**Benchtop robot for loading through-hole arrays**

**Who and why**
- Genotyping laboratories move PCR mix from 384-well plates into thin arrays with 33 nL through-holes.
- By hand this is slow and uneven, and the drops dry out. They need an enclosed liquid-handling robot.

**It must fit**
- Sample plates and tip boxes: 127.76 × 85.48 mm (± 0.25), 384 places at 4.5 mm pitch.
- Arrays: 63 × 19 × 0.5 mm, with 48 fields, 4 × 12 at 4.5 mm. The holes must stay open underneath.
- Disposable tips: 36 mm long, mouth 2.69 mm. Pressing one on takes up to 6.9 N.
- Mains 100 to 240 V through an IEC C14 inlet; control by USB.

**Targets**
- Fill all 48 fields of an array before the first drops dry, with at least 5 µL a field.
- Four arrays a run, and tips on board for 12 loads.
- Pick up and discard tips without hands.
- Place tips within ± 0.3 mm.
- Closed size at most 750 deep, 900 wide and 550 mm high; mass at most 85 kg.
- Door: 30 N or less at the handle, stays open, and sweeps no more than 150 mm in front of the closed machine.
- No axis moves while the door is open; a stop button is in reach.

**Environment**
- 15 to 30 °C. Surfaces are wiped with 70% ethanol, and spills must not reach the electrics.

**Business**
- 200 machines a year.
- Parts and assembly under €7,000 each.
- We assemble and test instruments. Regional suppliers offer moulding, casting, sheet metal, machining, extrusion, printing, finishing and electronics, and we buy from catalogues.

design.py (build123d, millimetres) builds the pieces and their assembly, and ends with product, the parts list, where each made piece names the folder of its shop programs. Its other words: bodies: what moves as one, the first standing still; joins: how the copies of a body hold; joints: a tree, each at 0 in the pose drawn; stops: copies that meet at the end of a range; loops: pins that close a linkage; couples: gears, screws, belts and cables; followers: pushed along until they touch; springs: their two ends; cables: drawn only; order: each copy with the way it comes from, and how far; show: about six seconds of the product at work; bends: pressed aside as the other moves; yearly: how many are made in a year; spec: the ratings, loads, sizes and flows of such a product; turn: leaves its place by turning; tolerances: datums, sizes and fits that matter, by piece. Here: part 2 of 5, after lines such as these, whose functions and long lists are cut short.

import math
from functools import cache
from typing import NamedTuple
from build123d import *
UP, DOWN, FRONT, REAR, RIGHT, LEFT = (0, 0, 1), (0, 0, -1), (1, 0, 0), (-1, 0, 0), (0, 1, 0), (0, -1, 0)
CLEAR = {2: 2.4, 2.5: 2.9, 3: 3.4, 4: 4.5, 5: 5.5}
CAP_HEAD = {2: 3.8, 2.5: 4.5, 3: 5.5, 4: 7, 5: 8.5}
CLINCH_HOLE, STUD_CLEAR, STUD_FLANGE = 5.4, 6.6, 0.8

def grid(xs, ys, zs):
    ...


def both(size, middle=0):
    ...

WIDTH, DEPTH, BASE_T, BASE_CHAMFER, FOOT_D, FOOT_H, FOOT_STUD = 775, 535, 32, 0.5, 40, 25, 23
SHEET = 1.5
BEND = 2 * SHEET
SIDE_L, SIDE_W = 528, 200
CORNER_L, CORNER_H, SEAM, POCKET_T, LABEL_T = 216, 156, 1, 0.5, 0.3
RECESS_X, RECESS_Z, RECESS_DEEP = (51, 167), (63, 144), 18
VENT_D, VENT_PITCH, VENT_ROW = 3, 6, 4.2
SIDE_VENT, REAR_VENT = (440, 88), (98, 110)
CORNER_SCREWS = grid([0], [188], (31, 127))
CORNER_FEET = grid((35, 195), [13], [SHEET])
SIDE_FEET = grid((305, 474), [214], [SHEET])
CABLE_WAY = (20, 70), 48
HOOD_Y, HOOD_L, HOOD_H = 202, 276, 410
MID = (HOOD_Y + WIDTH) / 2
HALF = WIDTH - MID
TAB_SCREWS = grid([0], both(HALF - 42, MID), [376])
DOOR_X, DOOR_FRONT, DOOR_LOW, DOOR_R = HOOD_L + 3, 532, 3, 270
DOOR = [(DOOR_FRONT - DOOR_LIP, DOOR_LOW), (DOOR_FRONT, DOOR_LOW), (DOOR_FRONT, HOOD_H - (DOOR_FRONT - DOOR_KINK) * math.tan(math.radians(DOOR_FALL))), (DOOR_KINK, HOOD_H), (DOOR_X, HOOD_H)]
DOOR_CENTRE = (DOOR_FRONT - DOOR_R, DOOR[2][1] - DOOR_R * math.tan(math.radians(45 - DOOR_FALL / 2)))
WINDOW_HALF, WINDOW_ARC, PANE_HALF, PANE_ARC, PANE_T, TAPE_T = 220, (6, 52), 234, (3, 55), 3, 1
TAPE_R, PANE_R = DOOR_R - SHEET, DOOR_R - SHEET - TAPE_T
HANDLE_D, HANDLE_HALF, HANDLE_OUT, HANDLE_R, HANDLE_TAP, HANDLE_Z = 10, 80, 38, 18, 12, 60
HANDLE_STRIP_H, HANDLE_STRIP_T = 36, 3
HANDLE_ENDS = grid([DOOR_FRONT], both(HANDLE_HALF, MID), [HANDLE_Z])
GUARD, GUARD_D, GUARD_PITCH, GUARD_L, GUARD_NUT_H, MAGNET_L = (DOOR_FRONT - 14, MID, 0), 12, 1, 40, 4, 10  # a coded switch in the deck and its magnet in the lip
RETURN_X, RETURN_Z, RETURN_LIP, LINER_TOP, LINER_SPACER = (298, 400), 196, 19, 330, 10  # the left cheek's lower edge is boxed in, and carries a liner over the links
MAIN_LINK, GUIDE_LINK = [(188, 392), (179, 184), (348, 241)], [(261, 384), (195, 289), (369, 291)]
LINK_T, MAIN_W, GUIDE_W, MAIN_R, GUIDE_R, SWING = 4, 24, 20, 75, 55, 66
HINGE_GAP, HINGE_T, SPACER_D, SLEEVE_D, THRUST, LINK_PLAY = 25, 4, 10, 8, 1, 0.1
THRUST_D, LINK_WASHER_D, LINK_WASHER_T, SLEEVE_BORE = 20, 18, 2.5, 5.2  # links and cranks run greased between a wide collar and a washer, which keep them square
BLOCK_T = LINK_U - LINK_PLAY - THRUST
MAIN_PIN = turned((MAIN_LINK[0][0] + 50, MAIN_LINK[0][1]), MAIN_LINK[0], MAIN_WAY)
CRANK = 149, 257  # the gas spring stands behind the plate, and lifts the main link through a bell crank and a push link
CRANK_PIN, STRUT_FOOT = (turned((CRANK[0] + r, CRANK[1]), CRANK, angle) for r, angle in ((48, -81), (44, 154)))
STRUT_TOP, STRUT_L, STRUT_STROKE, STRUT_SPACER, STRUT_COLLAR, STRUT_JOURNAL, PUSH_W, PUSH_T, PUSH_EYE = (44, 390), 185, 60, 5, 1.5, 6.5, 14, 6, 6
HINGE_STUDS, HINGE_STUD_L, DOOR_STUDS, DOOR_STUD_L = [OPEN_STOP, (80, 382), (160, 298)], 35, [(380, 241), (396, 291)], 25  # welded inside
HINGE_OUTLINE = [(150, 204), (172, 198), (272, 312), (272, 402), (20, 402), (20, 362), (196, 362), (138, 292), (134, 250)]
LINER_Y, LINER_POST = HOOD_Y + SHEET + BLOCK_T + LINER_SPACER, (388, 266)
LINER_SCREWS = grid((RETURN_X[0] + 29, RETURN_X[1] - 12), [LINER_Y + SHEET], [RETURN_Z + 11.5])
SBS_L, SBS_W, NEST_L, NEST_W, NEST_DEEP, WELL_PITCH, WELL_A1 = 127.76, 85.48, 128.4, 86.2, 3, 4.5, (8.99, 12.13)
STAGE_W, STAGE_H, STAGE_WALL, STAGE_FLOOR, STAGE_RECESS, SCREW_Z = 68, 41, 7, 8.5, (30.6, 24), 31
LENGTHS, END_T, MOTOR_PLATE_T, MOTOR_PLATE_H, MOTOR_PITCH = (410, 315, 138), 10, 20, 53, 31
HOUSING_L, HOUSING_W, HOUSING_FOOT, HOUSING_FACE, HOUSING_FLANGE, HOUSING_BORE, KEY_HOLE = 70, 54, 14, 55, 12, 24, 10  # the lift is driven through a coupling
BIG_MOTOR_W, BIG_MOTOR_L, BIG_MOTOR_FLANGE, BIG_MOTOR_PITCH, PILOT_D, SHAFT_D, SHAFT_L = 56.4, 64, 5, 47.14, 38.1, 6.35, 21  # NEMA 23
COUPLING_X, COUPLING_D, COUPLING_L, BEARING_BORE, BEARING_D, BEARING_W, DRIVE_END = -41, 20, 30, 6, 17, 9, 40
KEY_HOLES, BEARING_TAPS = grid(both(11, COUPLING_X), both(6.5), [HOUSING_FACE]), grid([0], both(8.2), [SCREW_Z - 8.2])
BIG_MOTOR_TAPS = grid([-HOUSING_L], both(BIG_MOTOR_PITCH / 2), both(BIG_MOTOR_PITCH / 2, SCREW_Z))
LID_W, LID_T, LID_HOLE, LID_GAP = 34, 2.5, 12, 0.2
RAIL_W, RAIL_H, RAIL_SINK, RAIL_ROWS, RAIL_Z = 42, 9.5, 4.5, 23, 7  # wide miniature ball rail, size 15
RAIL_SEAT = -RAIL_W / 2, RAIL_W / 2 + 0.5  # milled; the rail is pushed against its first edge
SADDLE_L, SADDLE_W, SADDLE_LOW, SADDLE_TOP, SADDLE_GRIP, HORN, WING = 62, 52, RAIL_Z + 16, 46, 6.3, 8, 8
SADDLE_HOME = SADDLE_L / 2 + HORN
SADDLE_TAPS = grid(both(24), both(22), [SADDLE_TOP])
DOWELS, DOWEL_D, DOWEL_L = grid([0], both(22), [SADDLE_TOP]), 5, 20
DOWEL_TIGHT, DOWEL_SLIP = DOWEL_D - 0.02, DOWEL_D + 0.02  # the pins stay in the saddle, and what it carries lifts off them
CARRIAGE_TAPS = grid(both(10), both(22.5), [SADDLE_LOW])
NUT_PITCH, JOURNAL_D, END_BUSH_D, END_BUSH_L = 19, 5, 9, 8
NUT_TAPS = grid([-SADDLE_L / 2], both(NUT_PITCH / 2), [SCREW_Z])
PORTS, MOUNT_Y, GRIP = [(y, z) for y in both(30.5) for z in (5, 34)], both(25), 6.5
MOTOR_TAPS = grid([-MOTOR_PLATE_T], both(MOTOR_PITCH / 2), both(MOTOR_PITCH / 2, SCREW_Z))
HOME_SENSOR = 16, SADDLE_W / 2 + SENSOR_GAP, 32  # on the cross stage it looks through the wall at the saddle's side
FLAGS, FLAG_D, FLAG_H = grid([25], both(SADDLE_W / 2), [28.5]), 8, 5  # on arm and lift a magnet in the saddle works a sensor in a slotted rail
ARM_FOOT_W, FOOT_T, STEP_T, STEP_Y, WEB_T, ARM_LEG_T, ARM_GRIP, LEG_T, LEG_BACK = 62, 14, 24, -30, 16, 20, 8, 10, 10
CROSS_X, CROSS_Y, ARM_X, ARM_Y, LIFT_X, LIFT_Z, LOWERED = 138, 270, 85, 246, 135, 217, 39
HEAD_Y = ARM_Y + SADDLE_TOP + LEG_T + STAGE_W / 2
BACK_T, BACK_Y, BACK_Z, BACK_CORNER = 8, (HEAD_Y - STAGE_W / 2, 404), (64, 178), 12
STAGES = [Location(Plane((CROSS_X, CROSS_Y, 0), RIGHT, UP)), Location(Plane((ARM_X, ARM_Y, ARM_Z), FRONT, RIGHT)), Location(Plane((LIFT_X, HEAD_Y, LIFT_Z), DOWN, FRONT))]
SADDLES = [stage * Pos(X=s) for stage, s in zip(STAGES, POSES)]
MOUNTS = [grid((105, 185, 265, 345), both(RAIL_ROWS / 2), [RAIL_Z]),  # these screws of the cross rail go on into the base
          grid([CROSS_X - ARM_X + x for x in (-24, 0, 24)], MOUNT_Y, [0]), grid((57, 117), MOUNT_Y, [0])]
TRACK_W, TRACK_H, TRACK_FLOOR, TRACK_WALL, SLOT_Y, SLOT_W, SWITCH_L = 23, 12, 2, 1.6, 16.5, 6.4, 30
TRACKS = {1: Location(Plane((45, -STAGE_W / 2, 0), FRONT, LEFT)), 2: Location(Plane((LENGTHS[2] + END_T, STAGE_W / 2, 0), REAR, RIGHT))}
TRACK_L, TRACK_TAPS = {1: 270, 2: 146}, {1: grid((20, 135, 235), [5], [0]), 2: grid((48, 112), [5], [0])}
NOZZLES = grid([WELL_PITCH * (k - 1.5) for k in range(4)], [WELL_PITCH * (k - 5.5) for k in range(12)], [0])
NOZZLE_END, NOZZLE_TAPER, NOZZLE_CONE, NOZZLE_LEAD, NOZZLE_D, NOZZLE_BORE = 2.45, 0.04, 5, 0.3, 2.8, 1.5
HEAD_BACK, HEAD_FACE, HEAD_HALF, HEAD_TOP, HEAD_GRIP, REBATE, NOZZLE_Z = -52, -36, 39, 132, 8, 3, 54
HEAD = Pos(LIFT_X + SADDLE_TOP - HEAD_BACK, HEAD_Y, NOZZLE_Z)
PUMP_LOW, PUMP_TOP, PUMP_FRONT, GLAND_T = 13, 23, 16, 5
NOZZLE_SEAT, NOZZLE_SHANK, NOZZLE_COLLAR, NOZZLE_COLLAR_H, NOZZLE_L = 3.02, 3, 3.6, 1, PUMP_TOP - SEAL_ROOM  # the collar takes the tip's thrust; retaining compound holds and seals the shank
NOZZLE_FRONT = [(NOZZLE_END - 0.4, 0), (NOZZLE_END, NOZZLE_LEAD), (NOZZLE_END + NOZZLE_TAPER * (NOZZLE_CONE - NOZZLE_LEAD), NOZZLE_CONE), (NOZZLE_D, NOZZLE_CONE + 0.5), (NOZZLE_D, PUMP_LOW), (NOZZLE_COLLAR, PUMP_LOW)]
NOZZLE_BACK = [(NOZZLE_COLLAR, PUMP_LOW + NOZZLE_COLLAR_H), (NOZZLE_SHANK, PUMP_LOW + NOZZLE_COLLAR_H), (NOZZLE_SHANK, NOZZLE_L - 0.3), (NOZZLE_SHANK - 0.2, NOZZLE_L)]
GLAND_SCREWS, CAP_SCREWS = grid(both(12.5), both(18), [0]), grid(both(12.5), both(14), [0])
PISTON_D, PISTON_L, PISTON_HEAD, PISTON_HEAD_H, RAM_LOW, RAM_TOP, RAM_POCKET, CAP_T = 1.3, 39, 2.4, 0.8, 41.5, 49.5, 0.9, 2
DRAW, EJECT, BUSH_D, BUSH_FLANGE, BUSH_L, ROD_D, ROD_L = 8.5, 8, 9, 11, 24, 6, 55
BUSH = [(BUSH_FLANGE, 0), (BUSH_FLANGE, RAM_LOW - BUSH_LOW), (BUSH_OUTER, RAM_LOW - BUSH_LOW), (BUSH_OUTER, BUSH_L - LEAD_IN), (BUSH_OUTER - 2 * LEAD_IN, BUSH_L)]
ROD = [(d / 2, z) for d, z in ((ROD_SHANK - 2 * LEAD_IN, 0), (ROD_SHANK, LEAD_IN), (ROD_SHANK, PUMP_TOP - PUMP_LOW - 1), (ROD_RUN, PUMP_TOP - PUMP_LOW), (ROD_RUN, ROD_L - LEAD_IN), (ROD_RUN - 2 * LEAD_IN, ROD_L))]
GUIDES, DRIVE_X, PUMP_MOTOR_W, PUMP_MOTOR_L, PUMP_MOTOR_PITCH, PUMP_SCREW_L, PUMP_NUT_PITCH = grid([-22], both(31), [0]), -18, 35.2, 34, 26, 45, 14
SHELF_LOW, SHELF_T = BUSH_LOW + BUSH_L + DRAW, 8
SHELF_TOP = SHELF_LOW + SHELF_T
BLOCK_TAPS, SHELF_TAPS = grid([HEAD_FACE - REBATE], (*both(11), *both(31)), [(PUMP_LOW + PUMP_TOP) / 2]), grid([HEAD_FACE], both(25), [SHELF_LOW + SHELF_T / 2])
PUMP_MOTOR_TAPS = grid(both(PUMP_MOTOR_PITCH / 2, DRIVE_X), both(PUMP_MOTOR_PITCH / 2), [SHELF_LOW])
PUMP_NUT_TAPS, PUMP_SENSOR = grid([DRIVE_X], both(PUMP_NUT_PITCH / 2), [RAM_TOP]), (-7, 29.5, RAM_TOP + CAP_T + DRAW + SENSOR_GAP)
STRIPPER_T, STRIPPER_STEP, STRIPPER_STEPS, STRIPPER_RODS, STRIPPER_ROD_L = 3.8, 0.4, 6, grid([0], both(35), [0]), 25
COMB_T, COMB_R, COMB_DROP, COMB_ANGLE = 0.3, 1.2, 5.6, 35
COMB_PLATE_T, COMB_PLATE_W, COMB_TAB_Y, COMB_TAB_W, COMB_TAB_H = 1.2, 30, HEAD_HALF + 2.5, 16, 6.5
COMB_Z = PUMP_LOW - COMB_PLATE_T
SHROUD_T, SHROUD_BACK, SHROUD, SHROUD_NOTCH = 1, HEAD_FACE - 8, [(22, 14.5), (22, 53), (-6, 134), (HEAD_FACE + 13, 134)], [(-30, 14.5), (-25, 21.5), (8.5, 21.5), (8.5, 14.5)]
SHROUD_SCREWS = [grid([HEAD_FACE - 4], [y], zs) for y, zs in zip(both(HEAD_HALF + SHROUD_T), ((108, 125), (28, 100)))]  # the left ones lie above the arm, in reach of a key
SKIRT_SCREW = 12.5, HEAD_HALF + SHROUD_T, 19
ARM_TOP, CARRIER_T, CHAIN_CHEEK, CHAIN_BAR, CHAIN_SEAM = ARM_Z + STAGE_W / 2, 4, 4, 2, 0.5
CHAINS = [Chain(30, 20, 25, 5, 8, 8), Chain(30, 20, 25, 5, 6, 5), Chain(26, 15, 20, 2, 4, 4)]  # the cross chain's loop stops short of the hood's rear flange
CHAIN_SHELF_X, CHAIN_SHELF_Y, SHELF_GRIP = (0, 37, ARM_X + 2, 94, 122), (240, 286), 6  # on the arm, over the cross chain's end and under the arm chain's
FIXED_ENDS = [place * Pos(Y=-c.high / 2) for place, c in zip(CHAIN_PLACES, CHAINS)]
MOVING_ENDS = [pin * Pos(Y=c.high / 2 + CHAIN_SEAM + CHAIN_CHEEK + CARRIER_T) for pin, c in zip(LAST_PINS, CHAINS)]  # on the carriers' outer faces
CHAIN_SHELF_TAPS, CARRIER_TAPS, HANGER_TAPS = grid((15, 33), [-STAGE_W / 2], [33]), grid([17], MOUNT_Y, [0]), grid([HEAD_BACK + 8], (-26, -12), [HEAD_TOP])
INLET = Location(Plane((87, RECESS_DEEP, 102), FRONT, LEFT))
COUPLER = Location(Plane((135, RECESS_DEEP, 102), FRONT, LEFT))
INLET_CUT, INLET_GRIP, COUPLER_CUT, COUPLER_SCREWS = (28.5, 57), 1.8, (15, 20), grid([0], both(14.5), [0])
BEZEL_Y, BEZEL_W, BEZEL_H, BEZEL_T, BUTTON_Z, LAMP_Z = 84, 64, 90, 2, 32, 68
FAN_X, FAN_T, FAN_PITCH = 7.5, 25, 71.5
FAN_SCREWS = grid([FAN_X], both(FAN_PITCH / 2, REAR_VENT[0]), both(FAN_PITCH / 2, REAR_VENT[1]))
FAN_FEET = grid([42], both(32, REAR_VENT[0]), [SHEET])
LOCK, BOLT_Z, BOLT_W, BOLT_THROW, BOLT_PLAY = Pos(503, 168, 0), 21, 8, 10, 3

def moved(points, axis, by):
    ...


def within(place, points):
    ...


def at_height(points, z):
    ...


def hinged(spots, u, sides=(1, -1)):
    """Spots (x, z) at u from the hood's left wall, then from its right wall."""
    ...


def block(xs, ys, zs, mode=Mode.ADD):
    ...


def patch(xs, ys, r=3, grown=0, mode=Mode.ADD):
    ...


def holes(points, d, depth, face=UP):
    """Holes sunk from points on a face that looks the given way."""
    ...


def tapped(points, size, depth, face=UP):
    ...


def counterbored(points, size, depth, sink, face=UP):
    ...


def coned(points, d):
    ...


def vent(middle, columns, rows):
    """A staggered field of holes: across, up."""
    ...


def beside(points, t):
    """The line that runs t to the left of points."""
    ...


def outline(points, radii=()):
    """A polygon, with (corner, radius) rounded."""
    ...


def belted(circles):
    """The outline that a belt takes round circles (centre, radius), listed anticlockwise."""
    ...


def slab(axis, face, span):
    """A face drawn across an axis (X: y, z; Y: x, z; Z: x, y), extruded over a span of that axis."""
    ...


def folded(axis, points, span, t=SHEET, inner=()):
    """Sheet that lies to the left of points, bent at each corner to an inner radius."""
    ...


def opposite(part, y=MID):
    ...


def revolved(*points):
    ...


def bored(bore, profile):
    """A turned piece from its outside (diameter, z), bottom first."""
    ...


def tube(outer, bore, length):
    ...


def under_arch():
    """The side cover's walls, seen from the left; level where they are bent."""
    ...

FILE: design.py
def make_side_wall():
    with BuildPart() as wall:
        add(slab("Y", under_arch(), (SIDE_W - SHEET, SIDE_W)))
        block((0, SHEET + BEND), (0, SIDE_W), (0, HOOD_H), Mode.SUBTRACT)
        block((0, SIDE_L), (0, SIDE_W), (0, BEND), Mode.SUBTRACT)
        add(folded("Z", [(20, SIDE_W), (SHEET, SIDE_W), (SHEET, SIDE_W - 24)], (6, 222)))
        add(folded("X", [(SIDE_W - SHEET, 20), (SIDE_W - SHEET, 0), (SIDE_W + 26, 0)], (290, 488)))
        block(CABLE_WAY[0], (0, SIDE_W), (0, CABLE_WAY[1]), Mode.SUBTRACT)
        block(both(6, LOCK.position.X), (0, SIDE_W), both(6, BOLT_Z), Mode.SUBTRACT)
        holes(moved(CORNER_SCREWS, FRONT, SHEET), CLINCH_HOLE, SHEET, REAR)
        holes(SIDE_FEET, 5, SHEET)
        for x, y, z in SIDE_FEET:  # keyholes
            holes([(x - 11, y, z)], 10, SHEET)
            block((x - 11, x), both(2.3, y), (0, z), Mode.SUBTRACT)
    return wall.part


def make_corner_panel():
    with BuildPart() as panel:
        add(folded("Z", [(0, SIDE_W - SHEET), (0, 0), (CORNER_L, 0)], (0.3, CORNER_H)))
        block((6, CORNER_L), (0, SHEET), (0, BEND), Mode.SUBTRACT)
        block((6, 8), (0, SHEET), (0, BEND + SHEET), Mode.SUBTRACT)
        add(folded("X", [(0, 20), (0, 0), (22, 0)], (8, CORNER_L)))
        block(RECESS_X, (0, SHEET), RECESS_Z, Mode.SUBTRACT)
        for x in (RECESS_X[0], RECESS_X[1] - SHEET):  # corner reliefs
            block((x, x + SHEET), (0, SHEET), (RECESS_Z[0] - SHEET, RECESS_Z[1] + SHEET), Mode.SUBTRACT)
        block((0, BEND), (0, BEND), (CORNER_H - BEND, CORNER_H), Mode.SUBTRACT)
        holes([(0, y, z) for y, z in vent(REAR_VENT, 13, 19)], VENT_D, SHEET, REAR)
        holes(CORNER_SCREWS, 5, SHEET, REAR)
        holes(CORNER_FEET, 5, SHEET)
    return panel.part


def make_recess():
    (x0, x1), (z0, z1), t, floor = RECESS_X, RECESS_Z, SHEET, RECESS_DEEP + SHEET
    with BuildPart() as recess:
        add(folded("Z", [(x1 + t, t), (x1 + t, floor), (x0 - t, floor), (x0 - t, t)], (z0 + t + 0.5, z1 - t - 0.5)))
        add(folded("X", [(t, z0 - t), (floor, z0 - t), (floor, z1 + t), (t, z1 + t)], (x0 + t + 0.5, x1 - t - 0.5)))
        for z in (z0 - t, z1):  # the corners close
            block((x0 - t, x1 + t), (t, floor - BEND - 1), (z, z + t))
        for place, size in ((INLET, INLET_CUT), (COUPLER, COUPLER_CUT)):
            with Locations(place):
                Box(*size, 2 * t, mode=Mode.SUBTRACT)
        holes(within(COUPLER, COUPLER_SCREWS), CLEAR[3], t, LEFT)
    return recess.part


def make_plate(width, height, t, r=3):
    with BuildPart() as plate:
        with BuildSketch():
            RectangleRounded(width, height, r)
        extrude(amount=t)
    return plate.part


def make_card_pocket():
    return make_plate(110, 146, POCKET_T, 2)


def make_rating_plate():
    return make_plate(77, 51, LABEL_T, 4)


def make_bezel():
    with BuildPart() as bezel:
        corners = [(BEZEL_W / 2, BEZEL_H), (-BEZEL_W / 2, BEZEL_H)]
        add(slab("X", outline([(-BEZEL_W / 2, 1), (BEZEL_W / 2, 1), *corners], [(c, BEZEL_W / 2 - 1) for c in corners]), (0, BEZEL_T)))
        holes([(BEZEL_T, 0, BUTTON_Z)], 16.2, BEZEL_T, FRONT)
        holes([(BEZEL_T, 0, LAMP_Z)], 8.2, BEZEL_T, FRONT)
    return bezel.part


def make_fan_bracket():
    y, z = REAR_VENT
    with BuildPart() as bracket:
        add(folded("Y", [(FAN_X - SHEET, z + 44), (FAN_X - SHEET, 0), (52, 0)], both(44, y)))
        holes([(FAN_X, y, z)], 76, SHEET, FRONT)
        holes(FAN_SCREWS, CLINCH_HOLE, SHEET, FRONT)
        holes(FAN_FEET, CLEAR[4], SHEET)
    return bracket.part


# ---- Door

def door_sector(outer, inner, arc, half):
    """A part of a ring about the axis of the door's curve."""
    centre = DOOR_CENTRE[0], MID, DOOR_CENTRE[1]
    with BuildPart() as sector:
        with BuildSketch(Pos(*centre) * Rot(Y=-arc[0])):
            with Locations(((outer + inner) / 2, 0)):
                Rectangle(outer - inner, 2 * half)
        revolve(axis=Axis(centre, LEFT), revolution_arc=arc[1] - arc[0])
    return sector.part


def make_door_skin():
    with BuildPart() as skin:
        add(folded("Y", DOOR, both(HALF - SHEET, MID), inner=[SHEET, DOOR_R - SHEET, SHEET]))
        add(door_sector(DOOR_R + 2, DOOR_R - 4, WINDOW_ARC, WINDOW_HALF), mode=Mode.SUBTRACT)
        holes(HANDLE_ENDS, CLEAR[5], SHEET, FRONT)
        holes(at_height([GUARD], DOOR_LOW), GUARD_D + 0.2, SHEET, DOWN)
    return skin.part


def make_window():
    return door_sector(PANE_R, PANE_R - PANE_T, PANE_ARC, PANE_HALF)


def make_window_tape():
    with BuildPart() as tape:
        add(door_sector(TAPE_R, PANE_R, PANE_ARC, PANE_HALF))
        add(door_sector(DOOR_R, PANE_R - 1, WINDOW_ARC, WINDOW_HALF), mode=Mode.SUBTRACT)
    return tape.part


def make_door_cheek(y, lower):
    with BuildPart() as cheek:
        add(slab("Y", outline([*lower, *DOOR[1:]], zip(DOOR[1:4], (BEND, DOOR_R, BEND))), (y, y + SHEET)))
    return cheek.part


def make_left_door_cheek():
    """It ends behind the side cover's top in a boxed return, but for a strip that takes the lock's bolt."""
    end, top = RETURN_X[1], RETURN_Z + RETURN_LIP
    with BuildPart() as cheek:
        add(make_door_cheek(HOOD_Y, [(DOOR_X, RETURN_Z + 25), (RETURN_X[0], RETURN_Z + 4), (end + 2, RETURN_Z + 4), (end + 2, RETURN_Z), (484, 152), (484, DOOR_LOW)]))
        add(folded("X", [(HOOD_Y, top), (HOOD_Y, RETURN_Z), (LINER_Y, RETURN_Z), (LINER_Y, top)], RETURN_X))
        holes(moved(LINER_SCREWS, LEFT, SHEET), CLINCH_HOLE, SHEET, RIGHT)
        block(both(BOLT_W / 2 + BOLT_PLAY, LOCK.position.X), (0, WIDTH), both(BOLT_W / 2 + BOLT_PLAY, BOLT_Z), Mode.SUBTRACT)
    return cheek.part


def make_door_liner():
    (x0, x1), low = RETURN_X, RETURN_Z + BEND
    corners = [(x0, low), (x1, low), (x1, LINER_TOP), (x0, LINER_TOP)]
    with BuildPart() as liner:
        add(slab("Y", outline(corners, [(c, 3) for c in corners]), (LINER_Y, LINER_Y + SHEET)))
        holes(LINER_SCREWS + hinged([LINER_POST], LINER_Y - HOOD_Y, [1]), 5, SHEET, RIGHT)
    return liner.part


def make_right_door_cheek():
    return make_door_cheek(WIDTH - SHEET, [(DOOR_X, DOOR_LOW)])


def make_handle():
    with BuildPart() as handle:
        with BuildLine():
            FilletPolyline((0, -HANDLE_HALF), (HANDLE_OUT, -HANDLE_HALF), (HANDLE_OUT, HANDLE_HALF), (0, HANDLE_HALF), radius=HANDLE_R)
        with BuildSketch(Plane((0, -HANDLE_HALF, 0), z_dir=FRONT)):
            Circle(HANDLE_D / 2)
        sweep()
        tapped(grid([0], both(HANDLE_HALF), [0]), 5, HANDLE_TAP, REAR)
    return handle.part


def make_handle_strip():
    """It spreads a pull on the handle over the door's skin."""
    with BuildPart() as strip:
        add(make_plate(2 * HANDLE_HALF + HANDLE_STRIP_H, HANDLE_STRIP_H, HANDLE_STRIP_T))
        holes(grid(both(HANDLE_HALF), [0], [HANDLE_STRIP_T]), CLEAR[5], HANDLE_STRIP_T)
    return strip.part


def make_door_block():
    corners = [(334, 228), (392, 228), (412, 304), (354, 304)]
    with BuildPart() as mount:
        add(slab("Y", outline(corners, [(c, 8) for c in corners]), (0, BLOCK_T)))
        holes([(x, 0, z) for x, z in (MAIN_LINK[2], GUIDE_LINK[2])], 5, BLOCK_T, LEFT)
        holes([(x, 0, z) for x, z in DOOR_STUDS], STUD_CLEAR, BLOCK_T, LEFT)
        holes([(LINER_POST[0], 0, LINER_POST[1])], 4, BLOCK_T, LEFT)
    return mount.part


def make_link(points, width, r, taps=()):
    with BuildPart() as link:
        with BuildSketch(Plane.XZ):
            with BuildLine():
                FilletPolyline(*points, radius=r)
                offset(amount=width / 2)
            make_face()
        extrude(amount=-LINK_T)
        holes([(x, 0, z) for x, z in points[::2]], SLEEVE_D, LINK_T, LEFT)
        for x, z in taps:
            holes([(x, 0, z)], 4, LINK_T, LEFT)
    return link.part


def make_main_link():
    return make_link(MAIN_LINK, MAIN_W, MAIN_R, [MAIN_PIN])


def make_guide_link():
    return make_link(GUIDE_LINK, GUIDE_W, GUIDE_R)


def make_bell_crank():
    with BuildPart() as crank:
        add(slab("Y", belted([(CRANK, 11), (STRUT_FOOT, 8), (CRANK_PIN, 8)]), (0, LINK_T)))
        holes([(CRANK[0], 0, CRANK[1])], SLEEVE_D, LINK_T, LEFT)
        holes([(x, 0, z) for x, z in (STRUT_FOOT, CRANK_PIN)], 4, LINK_T, LEFT)
    return crank.part


def make_push_link():
    with BuildPart() as link:
        add(slab("Y", belted([(CRANK_PIN, PUSH_W / 2), (MAIN_PIN, PUSH_W / 2)]), (0, PUSH_T)))
        holes([(x, 0, z) for x, z in (CRANK_PIN, MAIN_PIN)], PUSH_EYE, PUSH_T, LEFT)
    return link.part


def make_left_hinge_plate():
    y = HOOD_Y + SHEET + HINGE_GAP
    with BuildPart() as plate:
        add(slab("Y", outline(HINGE_OUTLINE, [(HINGE_OUTLINE[k], 6) for k in (0, 1, 2, 3, 6, 7, 8)]), (y, y + HINGE_T)))
        add(folded("Z", [(SHEET, y + 25), (SHEET, y), (40, y)], (HINGE_OUTLINE[5][1], HINGE_OUTLINE[4][1]), HINGE_T))
        for spots, d in ((HINGE_STUDS, CLEAR[5]), ((MAIN_LINK[0], GUIDE_LINK[0], CRANK), 5), ([STRUT_TOP], 4)):
            holes(hinged(spots, HINGE_GAP, [1]), d, HINGE_T, LEFT)
        holes(moved(TAB_SCREWS[:1], FRONT, SHEET), 4, HINGE_T, REAR)
    return plate.part


def make_right_hinge_plate():
    return opposite(make_left_hinge_plate())


def make_sleeve(collar, collar_l, journal, journal_l, bore):
    top = collar_l + journal_l
    return revolved((bore / 2, 0), (collar / 2, 0), (collar / 2, collar_l), (journal / 2, collar_l), (journal / 2, top), (bore / 2, top))


def make_link_washer():
    return tube(LINK_WASHER_D, SLEEVE_BORE, LINK_WASHER_T)


LINK_SLEEVE = THRUST_D, THRUST, SLEEVE_D - 0.08, LINK_T + 2 * LINK_PLAY, SLEEVE_BORE
STRUT_SLEEVE = 10, STRUT_COLLAR, 5.95, STRUT_JOURNAL, 4.1


# ---- Stages

def rail_holes(length):
    count = (length - 14) // 40 + 1
    return grid([length / 2 + 40 * (k - (count - 1) / 2) for k in range(count)], both(RAIL_ROWS / 2), [RAIL_Z])


def rail_taps(k):
    return [p for p in rail_holes(LENGTHS[k]) if p not in MOUNTS[k]]


def ribbed(start, end, count, deep):
    """The corners of count vee grooves between two points of an outline."""
    a, b = Vector(*start), Vector(*end)
    way = (b - a).normalized()
    middles = [a + (b - a) * ((k + 1) / (count + 1)) for k in range(count)]
    return [tuple(q)[:2] for m in middles for q in (m - way * 1.5 * deep, m + way.rotate(Axis.Z, 90) * deep, m + way * 1.5 * deep)]


def stage_section(under=0):
    """As extruded, it has some stock under its floor."""
    y, wall, (wide, high) = STAGE_W / 2, STAGE_W / 2 - STAGE_WALL, STAGE_RECESS
    side = [(y, -under), *ribbed((y, 7), (y, 33), 3, 0.8), (y, STAGE_H - 1), (wall, STAGE_H - 1), (wall, high), (wide, high), (wide, STAGE_FLOOR)]
    return side + [(-u, v) for u, v in side[::-1]]


def lid_section():
    top = (LID_W / 2, LID_T), (-LID_W / 2, LID_T)
    return [(-LID_W / 2, 0), (LID_W / 2, 0), top[0], *ribbed((11, LID_T), (-11, LID_T), 4, 0.6), top[1]]


def lid_holes(length):
    return grid((-END_T / 2, length + END_T / 2), both(LID_HOLE), [STAGE_H + LID_T])


def make_stage_body(k):
    length = LENGTHS[k]
    with BuildPart() as body:
        add(slab("X", outline(stage_section()), (0, length)))
        block((0, length), RAIL_SEAT, (RAIL_Z, STAGE_FLOOR), Mode.SUBTRACT)
        holes(rail_taps(k), 4, RAIL_Z)
        holes(at_height(MOUNTS[k] + CARRIER_TAPS * (k == 2), 0), 4 if k else CLEAR[4], STAGE_FLOOR, DOWN)
        if k:
            tapped(within(TRACKS[k], TRACK_TAPS[k]), 3, 7, TRACKS[k].z_axis.direction)
        else:
            holes([(HOME_SENSOR[0], STAGE_W / 2, HOME_SENSOR[2])], 5, STAGE_WALL, RIGHT)
        if k == 1:
            holes(CHAIN_SHELF_TAPS, 3, STAGE_WALL, LEFT)
        tapped([(0, *p) for p in PORTS], 3, 7, REAR)
        tapped([(length, *p) for p in PORTS], 3, 7, FRONT)
    return body.part


def make_stage_lid(length):
    with BuildPart() as lid:
        add(Pos(Z=STAGE_H) * slab("X", outline(lid_section()), (LID_GAP - END_T, length + END_T)))
        holes(lid_holes(length), CLEAR[3], LID_T)
    return lid.part

def make_motor_plate():
    with BuildPart() as plate:
        block((-MOTOR_PLATE_T, 0), both(STAGE_W / 2), (0, STAGE_H))
        block((-MOTOR_PLATE_T, -END_T), both(STAGE_W / 2), (0, MOTOR_PLATE_H))
        holes([(-MOTOR_PLATE_T, 0, SCREW_Z)], 22.2, 2.5, REAR)
        holes([(0, 0, SCREW_Z)], 10, MOTOR_PLATE_T, FRONT)
        counterbored(moved(MOTOR_TAPS, FRONT, MOTOR_PLATE_T), 3, MOTOR_PLATE_T, MOTOR_PLATE_T - GRIP, FRONT)
        holes([(0, *p) for p in PORTS], CLEAR[3], MOTOR_PLATE_T, FRONT)
        tapped(moved(lid_holes(0)[:2], DOWN, LID_T), 3, 6.5)
    return plate.part


def make_coupling_housing():
    """A key reaches the coupling's clamp screws through the four holes."""
    low, high = both(HOUSING_W / 2, SCREW_Z)
    with BuildPart() as housing:
        block((-HOUSING_FOOT, 0), both(STAGE_W / 2), (0, STAGE_H))
        block((-HOUSING_L, -HOUSING_FOOT), both(HOUSING_W / 2), (low, HOUSING_FACE))
        block((-HOUSING_L, HOUSING_FLANGE - HOUSING_L), both(HOUSING_W / 2), (low, high))
        for d, depth in ((PILOT_D + 0.05, 2), (HOUSING_BORE, HOUSING_L - HOUSING_FOOT - 4), (BEARING_D - 3, HOUSING_L)):
            holes([(-HOUSING_L, 0, SCREW_Z)], d, depth, REAR)
        holes([(0, 0, SCREW_Z)], BEARING_D, BEARING_W, FRONT)
        holes(KEY_HOLES, KEY_HOLE, HOUSING_FACE - SCREW_Z)
        holes([(0, *p) for p in PORTS], CLEAR[3], HOUSING_FOOT, FRONT)
        tapped(BEARING_TAPS, 4, 9.5, FRONT)
        tapped(BIG_MOTOR_TAPS, 4, 8.1, REAR)
        tapped(moved(lid_holes(0)[:2], DOWN, LID_T), 3, 6.5)
    return housing.part


def track_section():
    (a, b), w, h, t, floor = both(SLOT_W / 2, SLOT_Y), TRACK_W, TRACK_H, TRACK_WALL, TRACK_FLOOR
    return [(0, 0), (w, 0), (w, h), (b, h), (b, h - t), (w - t, h - t), (w - t, floor), (t, floor), (t, h - t), (a, h - t), (a, h), (0, h)]


def make_sensor_rail(k):
    with BuildPart() as track:
        add(slab("X", outline(track_section()), (0, TRACK_L[k])))
        holes(TRACK_TAPS[k], CLEAR[3], TRACK_FLOOR, DOWN)
        holes(at_height(TRACK_TAPS[k], TRACK_H), 6.2, TRACK_WALL)
    return track.part


def make_end_plate():
    with BuildPart() as plate:
        block((0, END_T), both(STAGE_W / 2), (0, STAGE_H))
        for spots, d in (([(0, SCREW_Z)], END_BUSH_D), (PORTS, CLEAR[3])):
            holes([(0, *p) for p in spots], d, END_T, REAR)
        tapped(moved(lid_holes(0)[2:], DOWN, LID_T), 3, 6.5)
    return plate.part


def make_saddle():
    inner, top = SADDLE_W / 2 - WING, STAGE_H - 1.5
    with BuildPart() as saddle:
        with BuildSketch(Plane.XY.offset(SADDLE_LOW)):
            patch((-SADDLE_HOME, SADDLE_L / 2), both(SADDLE_W / 2), 1)
            patch((-SADDLE_L, -SADDLE_L / 2), both(inner), 5.5, mode=Mode.SUBTRACT)  # the horns meet the motor plate before the nut does
        extrude(amount=SADDLE_TOP - SADDLE_LOW)
        block(both(SADDLE_L), both(inner), (top, SADDLE_TOP), Mode.SUBTRACT)
        with BuildSketch(Plane.XY.offset(SADDLE_LOW + SADDLE_GRIP)):  # for the heads of the carriage's screws
            for x, y, _ in CARRIAGE_TAPS:
                patch(both(4, x), both(8.5, y), 3.9)
        extrude(amount=SADDLE_TOP, mode=Mode.SUBTRACT)
        holes(CARRIAGE_TAPS, CLEAR[4], SADDLE_GRIP, DOWN)
        tapped(SADDLE_TAPS, 4, 10)
        holes(DOWELS, DOWEL_TIGHT, SADDLE_TOP - SADDLE_LOW)
        holes([(-SADDLE_L / 2, 0, SCREW_Z)], 13, SADDLE_L, REAR)
        tapped(NUT_TAPS, 3, 8, REAR)
        for flag, face in zip(FLAGS, (LEFT, RIGHT)):
            holes([flag], FLAG_D + 0.1, FLAG_H, face)
    return saddle.part


ARM_BRACKET, LIFT_BRACKET = Pos(*within(SADDLES[0], [(0, 0, SADDLE_TOP)])[0]), Pos(*within(SADDLES[1], [(0, 0, SADDLE_TOP)])[0])


def make_arm_bracket():
    face = ARM_Y - ARM_BRACKET.position.Y
    back, on_foot = face - ARM_LEG_T, ARM_BRACKET.inverse() * SADDLES[0] * Pos(Z=FOOT_T)
    with BuildPart() as bracket:
        block(both(ARM_FOOT_W / 2), (back, SADDLE_L / 2), (0, FOOT_T))
        block(both(ARM_FOOT_W / 2), (back, STEP_Y), (0, STEP_T))  # the arm lies on this step
        block(both(ARM_FOOT_W / 2), (back, face), (0, STEP_T + STAGE_W - 3))
        block(both(ARM_FOOT_W / 2), (back, 1 - SADDLE_HOME - END_T), (0, STEP_T - WEB_T), Mode.SUBTRACT)  # clears the motor and its plate
        counterbored(within(on_foot, SADDLE_TAPS), 4, FOOT_T, FOOT_T - HEAD_GRIP)
        holes(within(on_foot, DOWELS), DOWEL_SLIP, FOOT_T)
        counterbored(within(ARM_BRACKET.inverse() * STAGES[1] * Pos(Z=-ARM_LEG_T), MOUNTS[1]), 4, ARM_LEG_T, ARM_LEG_T - ARM_GRIP, LEFT)
    return bracket.part


def make_lift_bracket():
    on_plate, zs = LIFT_BRACKET.inverse() * SADDLES[1] * Pos(Z=LEG_T), (-30, 66)
    with BuildPart() as bracket:
        block(both(SADDLE_L / 2), (0, LEG_T), zs)
        block((-LEG_BACK - LEG_T, -LEG_BACK), (0, LEG_T + STAGE_W - 3), zs)
        holes(within(on_plate, SADDLE_TAPS[:2]), CLEAR[4], LEG_T, RIGHT)
        counterbored(within(on_plate, SADDLE_TAPS[2:]), 4, LEG_T, 4.5, RIGHT)  # these lie under the lift stage
        holes(within(on_plate, DOWELS), DOWEL_SLIP, LEG_T, RIGHT)
        holes(within(LIFT_BRACKET.inverse() * STAGES[2], MOUNTS[2]), CLEAR[4], BACK_T + LEG_T, FRONT)
    return bracket.part


def make_back_plate():
    (y0, y1), (z0, z1) = BACK_Y, BACK_Z
    with BuildPart() as plate:
        add(slab("X", outline([(y0, z0), (y1, z0), (y1, z1 - BACK_CORNER), (y1 - BACK_CORNER, z1), (y0, z1)]), (LIFT_X - BACK_T, LIFT_X)))
        holes(within(STAGES[2], MOUNTS[2]), CLEAR[4], BACK_T, FRONT)
        holes([(LIFT_X, y1 - 14, z1 - 12), (LIFT_X, y1 - 7, z0 + 7)], 4, BACK_T, FRONT)
    return plate.part


def make_chain_shelf():
    (x0, x1, x2, x3, x4), top, seat = CHAIN_SHELF_X, MOVING_ENDS[0].position.Z, ARM_TOP + TRACK_H
    with BuildPart() as shelf:
        for xs, zs in (((x0, x1), (top - CARRIER_T, top)), ((x1, x3), (seat - 5, top)), ((x2, x4), (ARM_TOP, seat))):
            block(xs, CHAIN_SHELF_Y, zs)
        counterbored(at_height(within(STAGES[1], CHAIN_SHELF_TAPS), seat), 3, TRACK_H, TRACK_H - SHELF_GRIP)
        holes(within(MOVING_ENDS[0], CHAINS[0].taps), CLEAR[3], CARRIER_T)
        holes(within(FIXED_ENDS[1], CHAINS[1].taps), 3, TRACK_H)
    return shelf.part


def make_chain_carrier():
    """On the lift stage's back: an upright for the lift chain's fixed end, bent over the arm chain's moving one."""
    roof, upright, screws = MOVING_ENDS[1].position, FIXED_ENDS[2].position, within(STAGES[2], CARRIER_TAPS)
    (low, high), (rear, front) = both(11, screws[0][2]), both(8, roof.X + CHAINS[1].taps[0][0])
    with BuildPart() as carrier:
        add(folded("Y", [(LIFT_X, low), (LIFT_X, roof.Z), (rear, roof.Z)], both(12, upright.Y), CARRIER_T))
        block((LIFT_X - CARRIER_T, LIFT_X), (upright.Y, HEAD_Y + STAGE_W / 2), (low, high))
        block((rear, front), (roof.Y - 12, upright.Y), (roof.Z - CARRIER_T, roof.Z))
        holes(screws, CLEAR[4], CARRIER_T, FRONT)
        holes(within(MOVING_ENDS[1], CHAINS[1].taps), CLEAR[3], CARRIER_T)
        holes(within(FIXED_ENDS[2], CHAINS[2].taps), 3, CARRIER_T, FRONT)
    return carrier.part


def make_chain_hanger():
    """On the head plate's top, for the lift chain's moving end."""
    end, screws = MOVING_ENDS[2].position, within(HEAD, HANGER_TAPS)
    (x, left, low), right, top = screws[0], screws[1][1], end.Z - CHAINS[2].high / 2
    with BuildPart() as hanger:
        add(folded("Y", [(x - 6, low), (end.X, low), (end.X, top)], (left - 6, right + 6), CARRIER_T))
        block((end.X - CARRIER_T, end.X), (end.Y - 11, left), (top - 18, top))
        block((end.X - CARRIER_T, end.X), (left + 2, right + 6), (low + 20, top), Mode.SUBTRACT)
        holes(screws, CLEAR[3], CARRIER_T, DOWN)
        holes(within(MOVING_ENDS[2], CHAINS[2].taps), CLEAR[3], CARRIER_T, FRONT)
    return hanger.part


# ---- Head

def make_head_plate():
    thick, on_saddle = HEAD_FACE - HEAD_BACK, HEAD.inverse() * SADDLES[2]
    with BuildPart() as plate:
        block((HEAD_BACK, HEAD_FACE), both(HEAD_HALF), (PUMP_LOW, HEAD_TOP))
        tapped(HANGER_TAPS, 3, 7.5)
        block((HEAD_FACE - REBATE, HEAD_FACE), both(HEAD_HALF), (PUMP_LOW, PUMP_TOP), Mode.SUBTRACT)  # the pump block's register
        counterbored(moved(within(on_saddle, SADDLE_TAPS), FRONT, thick), 4, thick, thick - HEAD_GRIP, FRONT)
        holes(within(on_saddle, DOWELS), DOWEL_SLIP, thick, REAR)
        for points in (BLOCK_TAPS, SHELF_TAPS):
            counterbored([(HEAD_BACK, y, z) for _, y, z in points], 4, thick, points[0][0] - HEAD_GRIP - HEAD_BACK, REAR)
        for points, face in zip(SHROUD_SCREWS, (LEFT, RIGHT)):
            tapped(moved(points, face, -SHROUD_T), 3, 6.5, face)
    return plate.part


def make_pump_block():
    with BuildPart() as pump:
        block((HEAD_FACE - REBATE, PUMP_FRONT), both(HEAD_HALF), (PUMP_LOW, PUMP_TOP))
        with Locations((0, 0, PUMP_LOW)):
            add(make_plate(19, 55, NOZZLE_COLLAR_H, 3.2), mode=Mode.SUBTRACT)
        for points, d in ((NOZZLES, NOZZLE_SEAT), (GUIDES, ROD_D), (STRIPPER_RODS, 4.1), (GLAND_SCREWS, 3)):
            holes(at_height(points, PUMP_TOP), d, PUMP_TOP - PUMP_LOW)
        coned(at_height(NOZZLES, PUMP_TOP), 3.3)  # leads the O-rings in
        tapped(BLOCK_TAPS, 4, 9.5, REAR)
        tapped(moved([SKIRT_SCREW], LEFT, SHROUD_T), 3, 6.5, RIGHT)
    return pump.part


def make_nozzle():
    """Tip cone and cylinder in one."""
    return bored(NOZZLE_BORE, NOZZLE_FRONT + NOZZLE_BACK)


def make_gland():
    """It shuts the O-rings in; the guide rods locate it."""
    with BuildPart() as gland:
        with BuildSketch():
            patch((GUIDES[0][0] - 8, PUMP_FRONT), both(HEAD_HALF - 2))
            for x, y, _ in STRIPPER_RODS:
                patch(both(5, x), sorted((y - math.copysign(4.5, y), 2 * y)), 3.5, mode=Mode.SUBTRACT)
        extrude(amount=GLAND_T)
        for points, d in ((NOZZLES, PISTON_D + 0.3), (GUIDES, ROD_D), (GLAND_SCREWS, CLEAR[3])):
            holes(at_height(points, GLAND_T), d, GLAND_T)
        coned(at_height(NOZZLES, GLAND_T), 2.8)  # leads the pistons in
    return gland.part


def piston_profile(d):
    neck = PISTON_L - PISTON_HEAD_H
    return [(0, 0), (d / 2 - 0.2, 0), (d / 2, 0.5), (d / 2, neck), (PISTON_HEAD / 2, neck), (PISTON_HEAD / 2, PISTON_L), (0, PISTON_L)]


def make_piston():
    return revolved(*piston_profile(PISTON_D))


def make_ram():
    with BuildPart() as ram:
        block((HEAD_FACE + 2, PUMP_FRONT), both(HEAD_HALF - 1.5), (RAM_LOW, RAM_TOP))
        with Locations((0, 0, RAM_TOP - RAM_POCKET)):  # the pistons' heads float here
            add(make_plate(19, 55, RAM_POCKET, 3.2), mode=Mode.SUBTRACT)
        for points, d in ((NOZZLES, NOZZLE_BORE), (GUIDES, BUSH_D), ([(DRIVE_X, 0, 0)], 8.2), (PUMP_NUT_TAPS, 3), (CAP_SCREWS, 3)):
            holes(at_height(points, RAM_TOP), d, RAM_TOP - RAM_LOW)
    return ram.part


def make_piston_cap():
    with BuildPart() as cap:
        add(make_plate(2 * PUMP_FRONT + 1, 68, CAP_T))
        block((-PUMP_FRONT - 1, -9), both(10), (0, CAP_T), Mode.SUBTRACT)  # clears the nut
        holes(at_height(CAP_SCREWS, CAP_T), CLEAR[3], CAP_T)
    return cap.part


def make_guide_rod():
    return revolved((0, 0), *ROD, (0, ROD_L))


def make_guide_bush():
    return bored(ROD_D, BUSH)


def make_motor_shelf():
    with BuildPart() as shelf:
        block((HEAD_FACE, DRIVE_X + 18), both(36), (SHELF_LOW, SHELF_TOP))
        holes([(DRIVE_X, 0, SHELF_TOP)], 22.2, 2.5)
        holes([(DRIVE_X, 0, SHELF_TOP)], 10, SHELF_T)
        counterbored(PUMP_MOTOR_TAPS, 3, SHELF_T, 3.5, DOWN)
        holes(at_height([PUMP_SENSOR], SHELF_TOP), 5, SHELF_T)
        tapped(SHELF_TAPS, 4, 9.5, REAR)
    return shelf.part


def make_comb_plate():
    """It carries the stripper and the combs; the turned-up tab lets a finger push it down."""
    side, top, half = HEAD_HALF - 0.5, COMB_Z + COMB_TAB_H, COMB_TAB_W / 2
    with BuildPart() as plate:
        with BuildSketch(Plane.XY.offset(COMB_Z)):
            patch(both(COMB_PLATE_W / 2), both(side), 4)
        extrude(amount=COMB_PLATE_T)
        add(folded("X", [(side - 1, COMB_Z), (COMB_TAB_Y, COMB_Z), (COMB_TAB_Y, top)], both(half), COMB_PLATE_T))
        chamfer(plate.edges().filter_by(Axis.Y).group_by(Axis.Z)[-1], 2)
        holes(at_height(NOZZLES + STRIPPER_RODS, PUMP_LOW), NOZZLE_D + 0.4, COMB_PLATE_T)
    return plate.part


def make_stripper():
    with BuildPart() as stripper:
        add(make_plate(4 * WELL_PITCH + 0.8, 12 * WELL_PITCH + 0.8, STRIPPER_T, 2))
        for k in range(1, STRIPPER_STEPS):  # eight tips come off at a time
            block(both(4 * WELL_PITCH), both((STRIPPER_STEPS - k) * WELL_PITCH), (0, k * STRIPPER_STEP), Mode.SUBTRACT)
        holes(at_height(NOZZLES, STRIPPER_T), NOZZLE_D + 0.2, STRIPPER_T)
    return stripper.part


def make_comb(fingers):
    """Sprung fingers reach down to the outer nozzles, where they meet the rims of the tips and take their static; x points away from the nozzles."""
    half, apex = fingers * WELL_PITCH / 2, COMB_DROP / math.tan(math.radians(COMB_ANGLE))
    curl = apex - (COMB_R + COMB_T) / math.tan(math.radians(COMB_ANGLE / 2))
    with BuildPart() as comb:
        add(folded("Y", [(0, -COMB_DROP), (apex, 0), (1, 0)], both(half - 0.5), COMB_T, [COMB_R]))
        for k in range(1, fingers):
            gap = both(0.5, k * WELL_PITCH - half)
            block((-1, apex), gap, (-COMB_DROP, -COMB_T), Mode.SUBTRACT)
            block((curl - 0.5, apex), gap, (-COMB_DROP, 0), Mode.SUBTRACT)
    return comb.part


def make_shroud():
    """The front skirt laps over the cheeks' edges, and the corners are welded shut."""
    t, side = SHROUD_T, HEAD_HALF + SHROUD_T
    low, knee, top, end = SHROUD
    slope, seam = Vector(top[0] - knee[0], 0, top[1] - knee[1]), low[0] - t - 0.1
    a, b = beside([knee, top], 2 * t)
    with BuildPart() as shroud:
        add(folded("Y", SHROUD, both(side - 2 * t), t))
        block((low[0] - t, low[0]), both(side), (low[1], knee[1] - 7))
        with BuildPart(mode=Mode.PRIVATE) as cheek:
            with Locations(Plane((top[0], -side, top[1]), slope.cross(Vector(RIGHT)), -slope)):
                add(folded("Z", [(0, 10), (0, 0), (10, 0)], (2, slope.length - 2), t))
            add(slab("Y", outline([(SHROUD_BACK, low[1]), (seam, low[1]), (seam, a[1] - 3), a, b, (SHROUD_BACK, b[1])]), (-side, t - side)))
        add([cheek.part, opposite(cheek.part, 0)])
        add(slab("Y", outline(SHROUD_NOTCH[::-1], [(c, 2) for c in SHROUD_NOTCH[1:3]]), (HEAD_HALF, side)), mode=Mode.SUBTRACT)  # for the comb plate's tab
        for points, face in zip((SHROUD_SCREWS[0], SHROUD_SCREWS[1] + [SKIRT_SCREW]), (LEFT, RIGHT)):
            holes(points, CLEAR[3], t, face)
    return shroud.part


# ---- Bought parts, to their outside sizes

def hexagon(af, z0, z1, mode=Mode.ADD):
    add(Pos(Z=z0) * Solid.extrude(Face(Wire.make_polygon([Vector(af / math.sqrt(3), 0).rotate(Axis.Z, 60 * k) for k in range(6)])), (0, 0, z1 - z0)), mode=mode)


@cache
def make_screw(kind, d, length):
    r, key = d / 2, {2: 1.5, 2.5: 2, 3: 2.5, 4: 3, 5: 4}[d]
    head = {"ISO4762": [(r, 0), (CAP_HEAD[d] / 2, 0), (CAP_HEAD[d] / 2, 0.9 * d), (CAP_HEAD[d] / 2 - 0.1 * d, d), (0, d)],
            "ISO7380": [(r, 0), (0.95 * d, 0), (0.95 * d, 0.1 * d), (0.75 * d, 0.38 * d), (0.45 * d, 0.55 * d), (0, 0.55 * d)],
            "ISO7045": [(r, 0), (d, 0), (d, 0.35 * d), (0.85 * d, 0.62 * d), (0.55 * d, 0.77 * d), (0, 0.77 * d)],
            "ISO10642": [(r, -0.62 * d), (1.12 * d, 0), (0, 0)]}[kind]
    with BuildPart() as screw:
        add(revolved((0, -length), (r, -length), *head))
        top = head[-1][1]
        if kind == "ISO7045":
            for xs, ys in ((both(2.1), both(0.5)), (both(0.5), both(2.1))):
                block(xs, ys, (top - 1.8, top), Mode.SUBTRACT)
        else:
            hexagon(key if kind == "ISO4762" else 0.62 * d, top - 0.42 * d, top, Mode.SUBTRACT)
    return screw.part


def make_nut(d, af, high):
    with BuildPart() as nut:
        hexagon(af, 0, high)
        holes([(0, 0, high)], d, high)
    return nut.part


def make_lock_nut():
    with BuildPart() as nut:
        add([make_nut(6, 10, 5.2), bored(6, [(9.4, 5.2), (8, 7)])])
    return nut.part


def make_dowel():
    """Its lead lies on z = 0."""
    r, lead_l = DOWEL_D / 2, 0.8
    with BuildPart() as dowel:
        add(revolved((0, 0), (r - lead_l * math.tan(math.radians(15)), 0), (r, lead_l), (r, DOWEL_L), (0, DOWEL_L)))
        fillet(dowel.edges().group_by(Axis.Z)[-1], 0.08 * DOWEL_D)
    return dowel.part


def make_weld_stud(d, length):
    return revolved((0, 0), (d / 2 + 0.75, 0), (d / 2 + 0.75, STUD_FLANGE), (d / 2, STUD_FLANGE), (d / 2, length), (0, length))


def make_shoulder_screw(length):
    with BuildPart() as screw:
        add(revolved((0, -4), (1.5, -4), (1.5, 0), (2, 0), (2, length), (3.5, length), (3.5, length + 3), (0, length + 3)))
        hexagon(2, length + 1.5, length + 3, Mode.SUBTRACT)
    return screw.part


def rod(d, z0, z1):
    return Solid.make_cylinder(d / 2, z1 - z0, Plane.XY.offset(z0))


def o_ring(bore, cord):
    return Solid.make_torus((bore + cord) / 2, cord / 2)


def make_spring(wire, outer, fitted_length, **_):
    return tube(outer, outer - 2 * wire, fitted_length)


def rail_section(play):
    side = [(RAIL_W / 2 - deep + play, z) for deep, z in ((0, -play), (0, 4), (1.2, 5.2), (1.2, 6), (0, 7.2), (0, RAIL_H + play))]
    return outline(side + [(-y, z) for y, z in side[::-1]])


def make_rail(length):
    with BuildPart() as rail:
        add(Pos(Z=RAIL_Z) * slab("X", rail_section(0), (1, length - 1)))
        counterbored(moved(rail_holes(length), UP, RAIL_H), 4, RAIL_H, RAIL_SINK)
    return rail.part


def make_carriage():
    with BuildPart() as carriage:
        block(both(19), both(30), (RAIL_Z + 3.4, SADDLE_LOW))
        block(both(27.4), both(29.5), (RAIL_Z + 3.4, SADDLE_LOW - 0.6))
        add(Pos(Z=RAIL_Z) * slab("X", rail_section(0.05), both(SADDLE_L)), mode=Mode.SUBTRACT)
        holes(CARRIAGE_TAPS, 4, 4.2)
    return carriage.part


def make_motor(side, length, pitch, size, shaft):
    """NEMA stepper; its face lies on z = 0."""
    with BuildPart() as motor:
        block(both(side / 2), both(side / 2), (-length, 0))
        chamfer(motor.edges().filter_by(Axis.Z), side / 10)
        add(rod(22, 0, 2))
        holes([(0, 0, 2)], shaft + 0.05, 22)
        holes(grid(both(pitch / 2), both(pitch / 2), [0]), size, 4.5)
    return motor.part


def make_big_motor():
    """NEMA 23 stepper; its face lies on z = 0."""
    corners = grid(both(BIG_MOTOR_W / 2), both(BIG_MOTOR_W / 2), [0])
    with BuildPart() as motor:
        add(Pos(Z=-BIG_MOTOR_L) * make_plate(BIG_MOTOR_W, BIG_MOTOR_W, BIG_MOTOR_L, 4))
        with BuildSketch(Plane.XY.offset(-BIG_MOTOR_FLANGE)), Locations(*corners):
            RectangleRounded(19, 19, 5)
        extrude(amount=-BIG_MOTOR_L, mode=Mode.SUBTRACT)
        add(rod(PILOT_D, 0, 1.6))
        holes([(0, 0, 1.6)], SHAFT_D + 0.05, 21.6)
        holes(grid(both(BIG_MOTOR_PITCH / 2), both(BIG_MOTOR_PITCH / 2), [0]), 5, BIG_MOTOR_FLANGE)
    return motor.part


def make_coupling():
    """Beam coupling, from its middle."""
    with BuildPart() as coupling:
        Cylinder(COUPLING_D / 2, COUPLING_L)
        holes([(0, 0, COUPLING_L / 2)], BEARING_BORE, COUPLING_L)
        holes([(0, 0, 0)], SHAFT_D, COUPLING_L / 2)
        holes(grid([6.5], [COUPLING_D / 2], both(11)), 5, 6, RIGHT)
    return coupling.part


def make_lead_screw(start, end):
    """From the motor's face; start is its driven end (diameter, z). The thread runs out on to a journal, over which the nut goes on."""
    return bored(0, [*start, (8, end - 2), (6, end - 1), (JOURNAL_D, end - 1), (JOURNAL_D, end - 1 + END_T)])


def make_lead_nut(bore, barrel, thick, length, pitch):
    """The flange's seat lies on z = 0, the barrel above it."""
    with BuildPart() as nut:
        add(rod(pitch + 6, -thick, 0))
        block(both(barrel / 2 + 1), both(pitch), (-thick, 0), Mode.INTERSECT)
        add(rod(barrel, 0, length))
        holes([(0, 0, length)], bore, length + thick)
        holes(grid([0], both(pitch / 2), [0]), CLEAR[3], thick)
    return nut.part


def make_chain_link(c):
    """From its pin along x; its outer cheeks lap over the next link, and it bends toward +y."""
    r, side, lap = c.high / 2, c.wide / 2, CHAIN_CHEEK / 2
    with BuildPart() as link:
        with BuildSketch(), Locations((c.pitch / 2, 0)):
            SlotCenterToCenter(c.pitch, c.high - 2 * CHAIN_SEAM)
        extrude(amount=side - lap, both=True)
        with BuildSketch():
            Polygon((0.55 * r, -r), (c.pitch, -r), (c.pitch, r), (0.55 * r, r), align=None)
            with Locations((c.pitch, 0)):
                Circle(r - CHAIN_SEAM / 2)
            Circle(r + CHAIN_SEAM, mode=Mode.SUBTRACT)
        extrude(amount=side, both=True)
        block((-r, c.pitch + r), both(r), both(side - CHAIN_CHEEK), Mode.SUBTRACT)
        block((0.55 * r, c.pitch), (-r, CHAIN_BAR - r), both(side - lap))  # the lid, with a panel sunk in it
        block((0.4 * c.pitch, 0.85 * c.pitch), (-r, 0.8 - r), both(side / 2), Mode.SUBTRACT)
        block((0.4 * c.pitch, 0.8 * c.pitch), (r - CHAIN_BAR, r), both(side - lap))
        for z, face in ((side, UP), (-side, DOWN)):
            holes([(c.pitch, 0, z)], 0.8 * r, 0.6, face)
    return link.part


def make_chain(c):
    """The links as they lie, from the fixed end bracket on."""
    r, side, link, pin, links = c.high / 2, c.wide / 2 - 1, make_chain_link(c), Vector(), []
    with BuildPart() as bracket:
        block((-1.5 * c.high, -r - 1), both(r), both(side))
        block((-c.high, 0), both(r - 1), both(side))
        block((-1.5 * c.high, 0), (CHAIN_BAR - r, r), both(c.wide / 2 - CHAIN_CHEEK), Mode.SUBTRACT)
        holes(moved(c.taps, LEFT, r), 3.2, CHAIN_BAR, LEFT)
    for angle in [0] * c.out + [180 * (k + 0.5) / c.bend for k in range(c.bend)] + [180] * c.back:
        links.append(Pos(pin) * Rot(Z=angle) * link)
        pin += Vector(c.pitch, 0).rotate(Axis.Z, angle)
    with BuildPart() as chain:
        add([bracket.part, *links])
    return chain.part


def make_chain_end(c):
    """The moving end bracket, from its pin; its cheeks snap over the last link, and its floor has two threaded inserts."""
    r, inside = c.high / 2, c.wide / 2 + CHAIN_SEAM / 2
    with BuildPart() as end:
        with BuildSketch():
            Circle(r)
            patch((-1.5 * c.high, 0), (-r, r + CHAIN_SEAM + CHAIN_CHEEK), 1)
        extrude(amount=inside + CHAIN_BAR, both=True)
        block(both(2 * c.high), both(r + CHAIN_SEAM), both(inside), Mode.SUBTRACT)
        holes(c.taps, 3, c.high, LEFT)
    return end.part
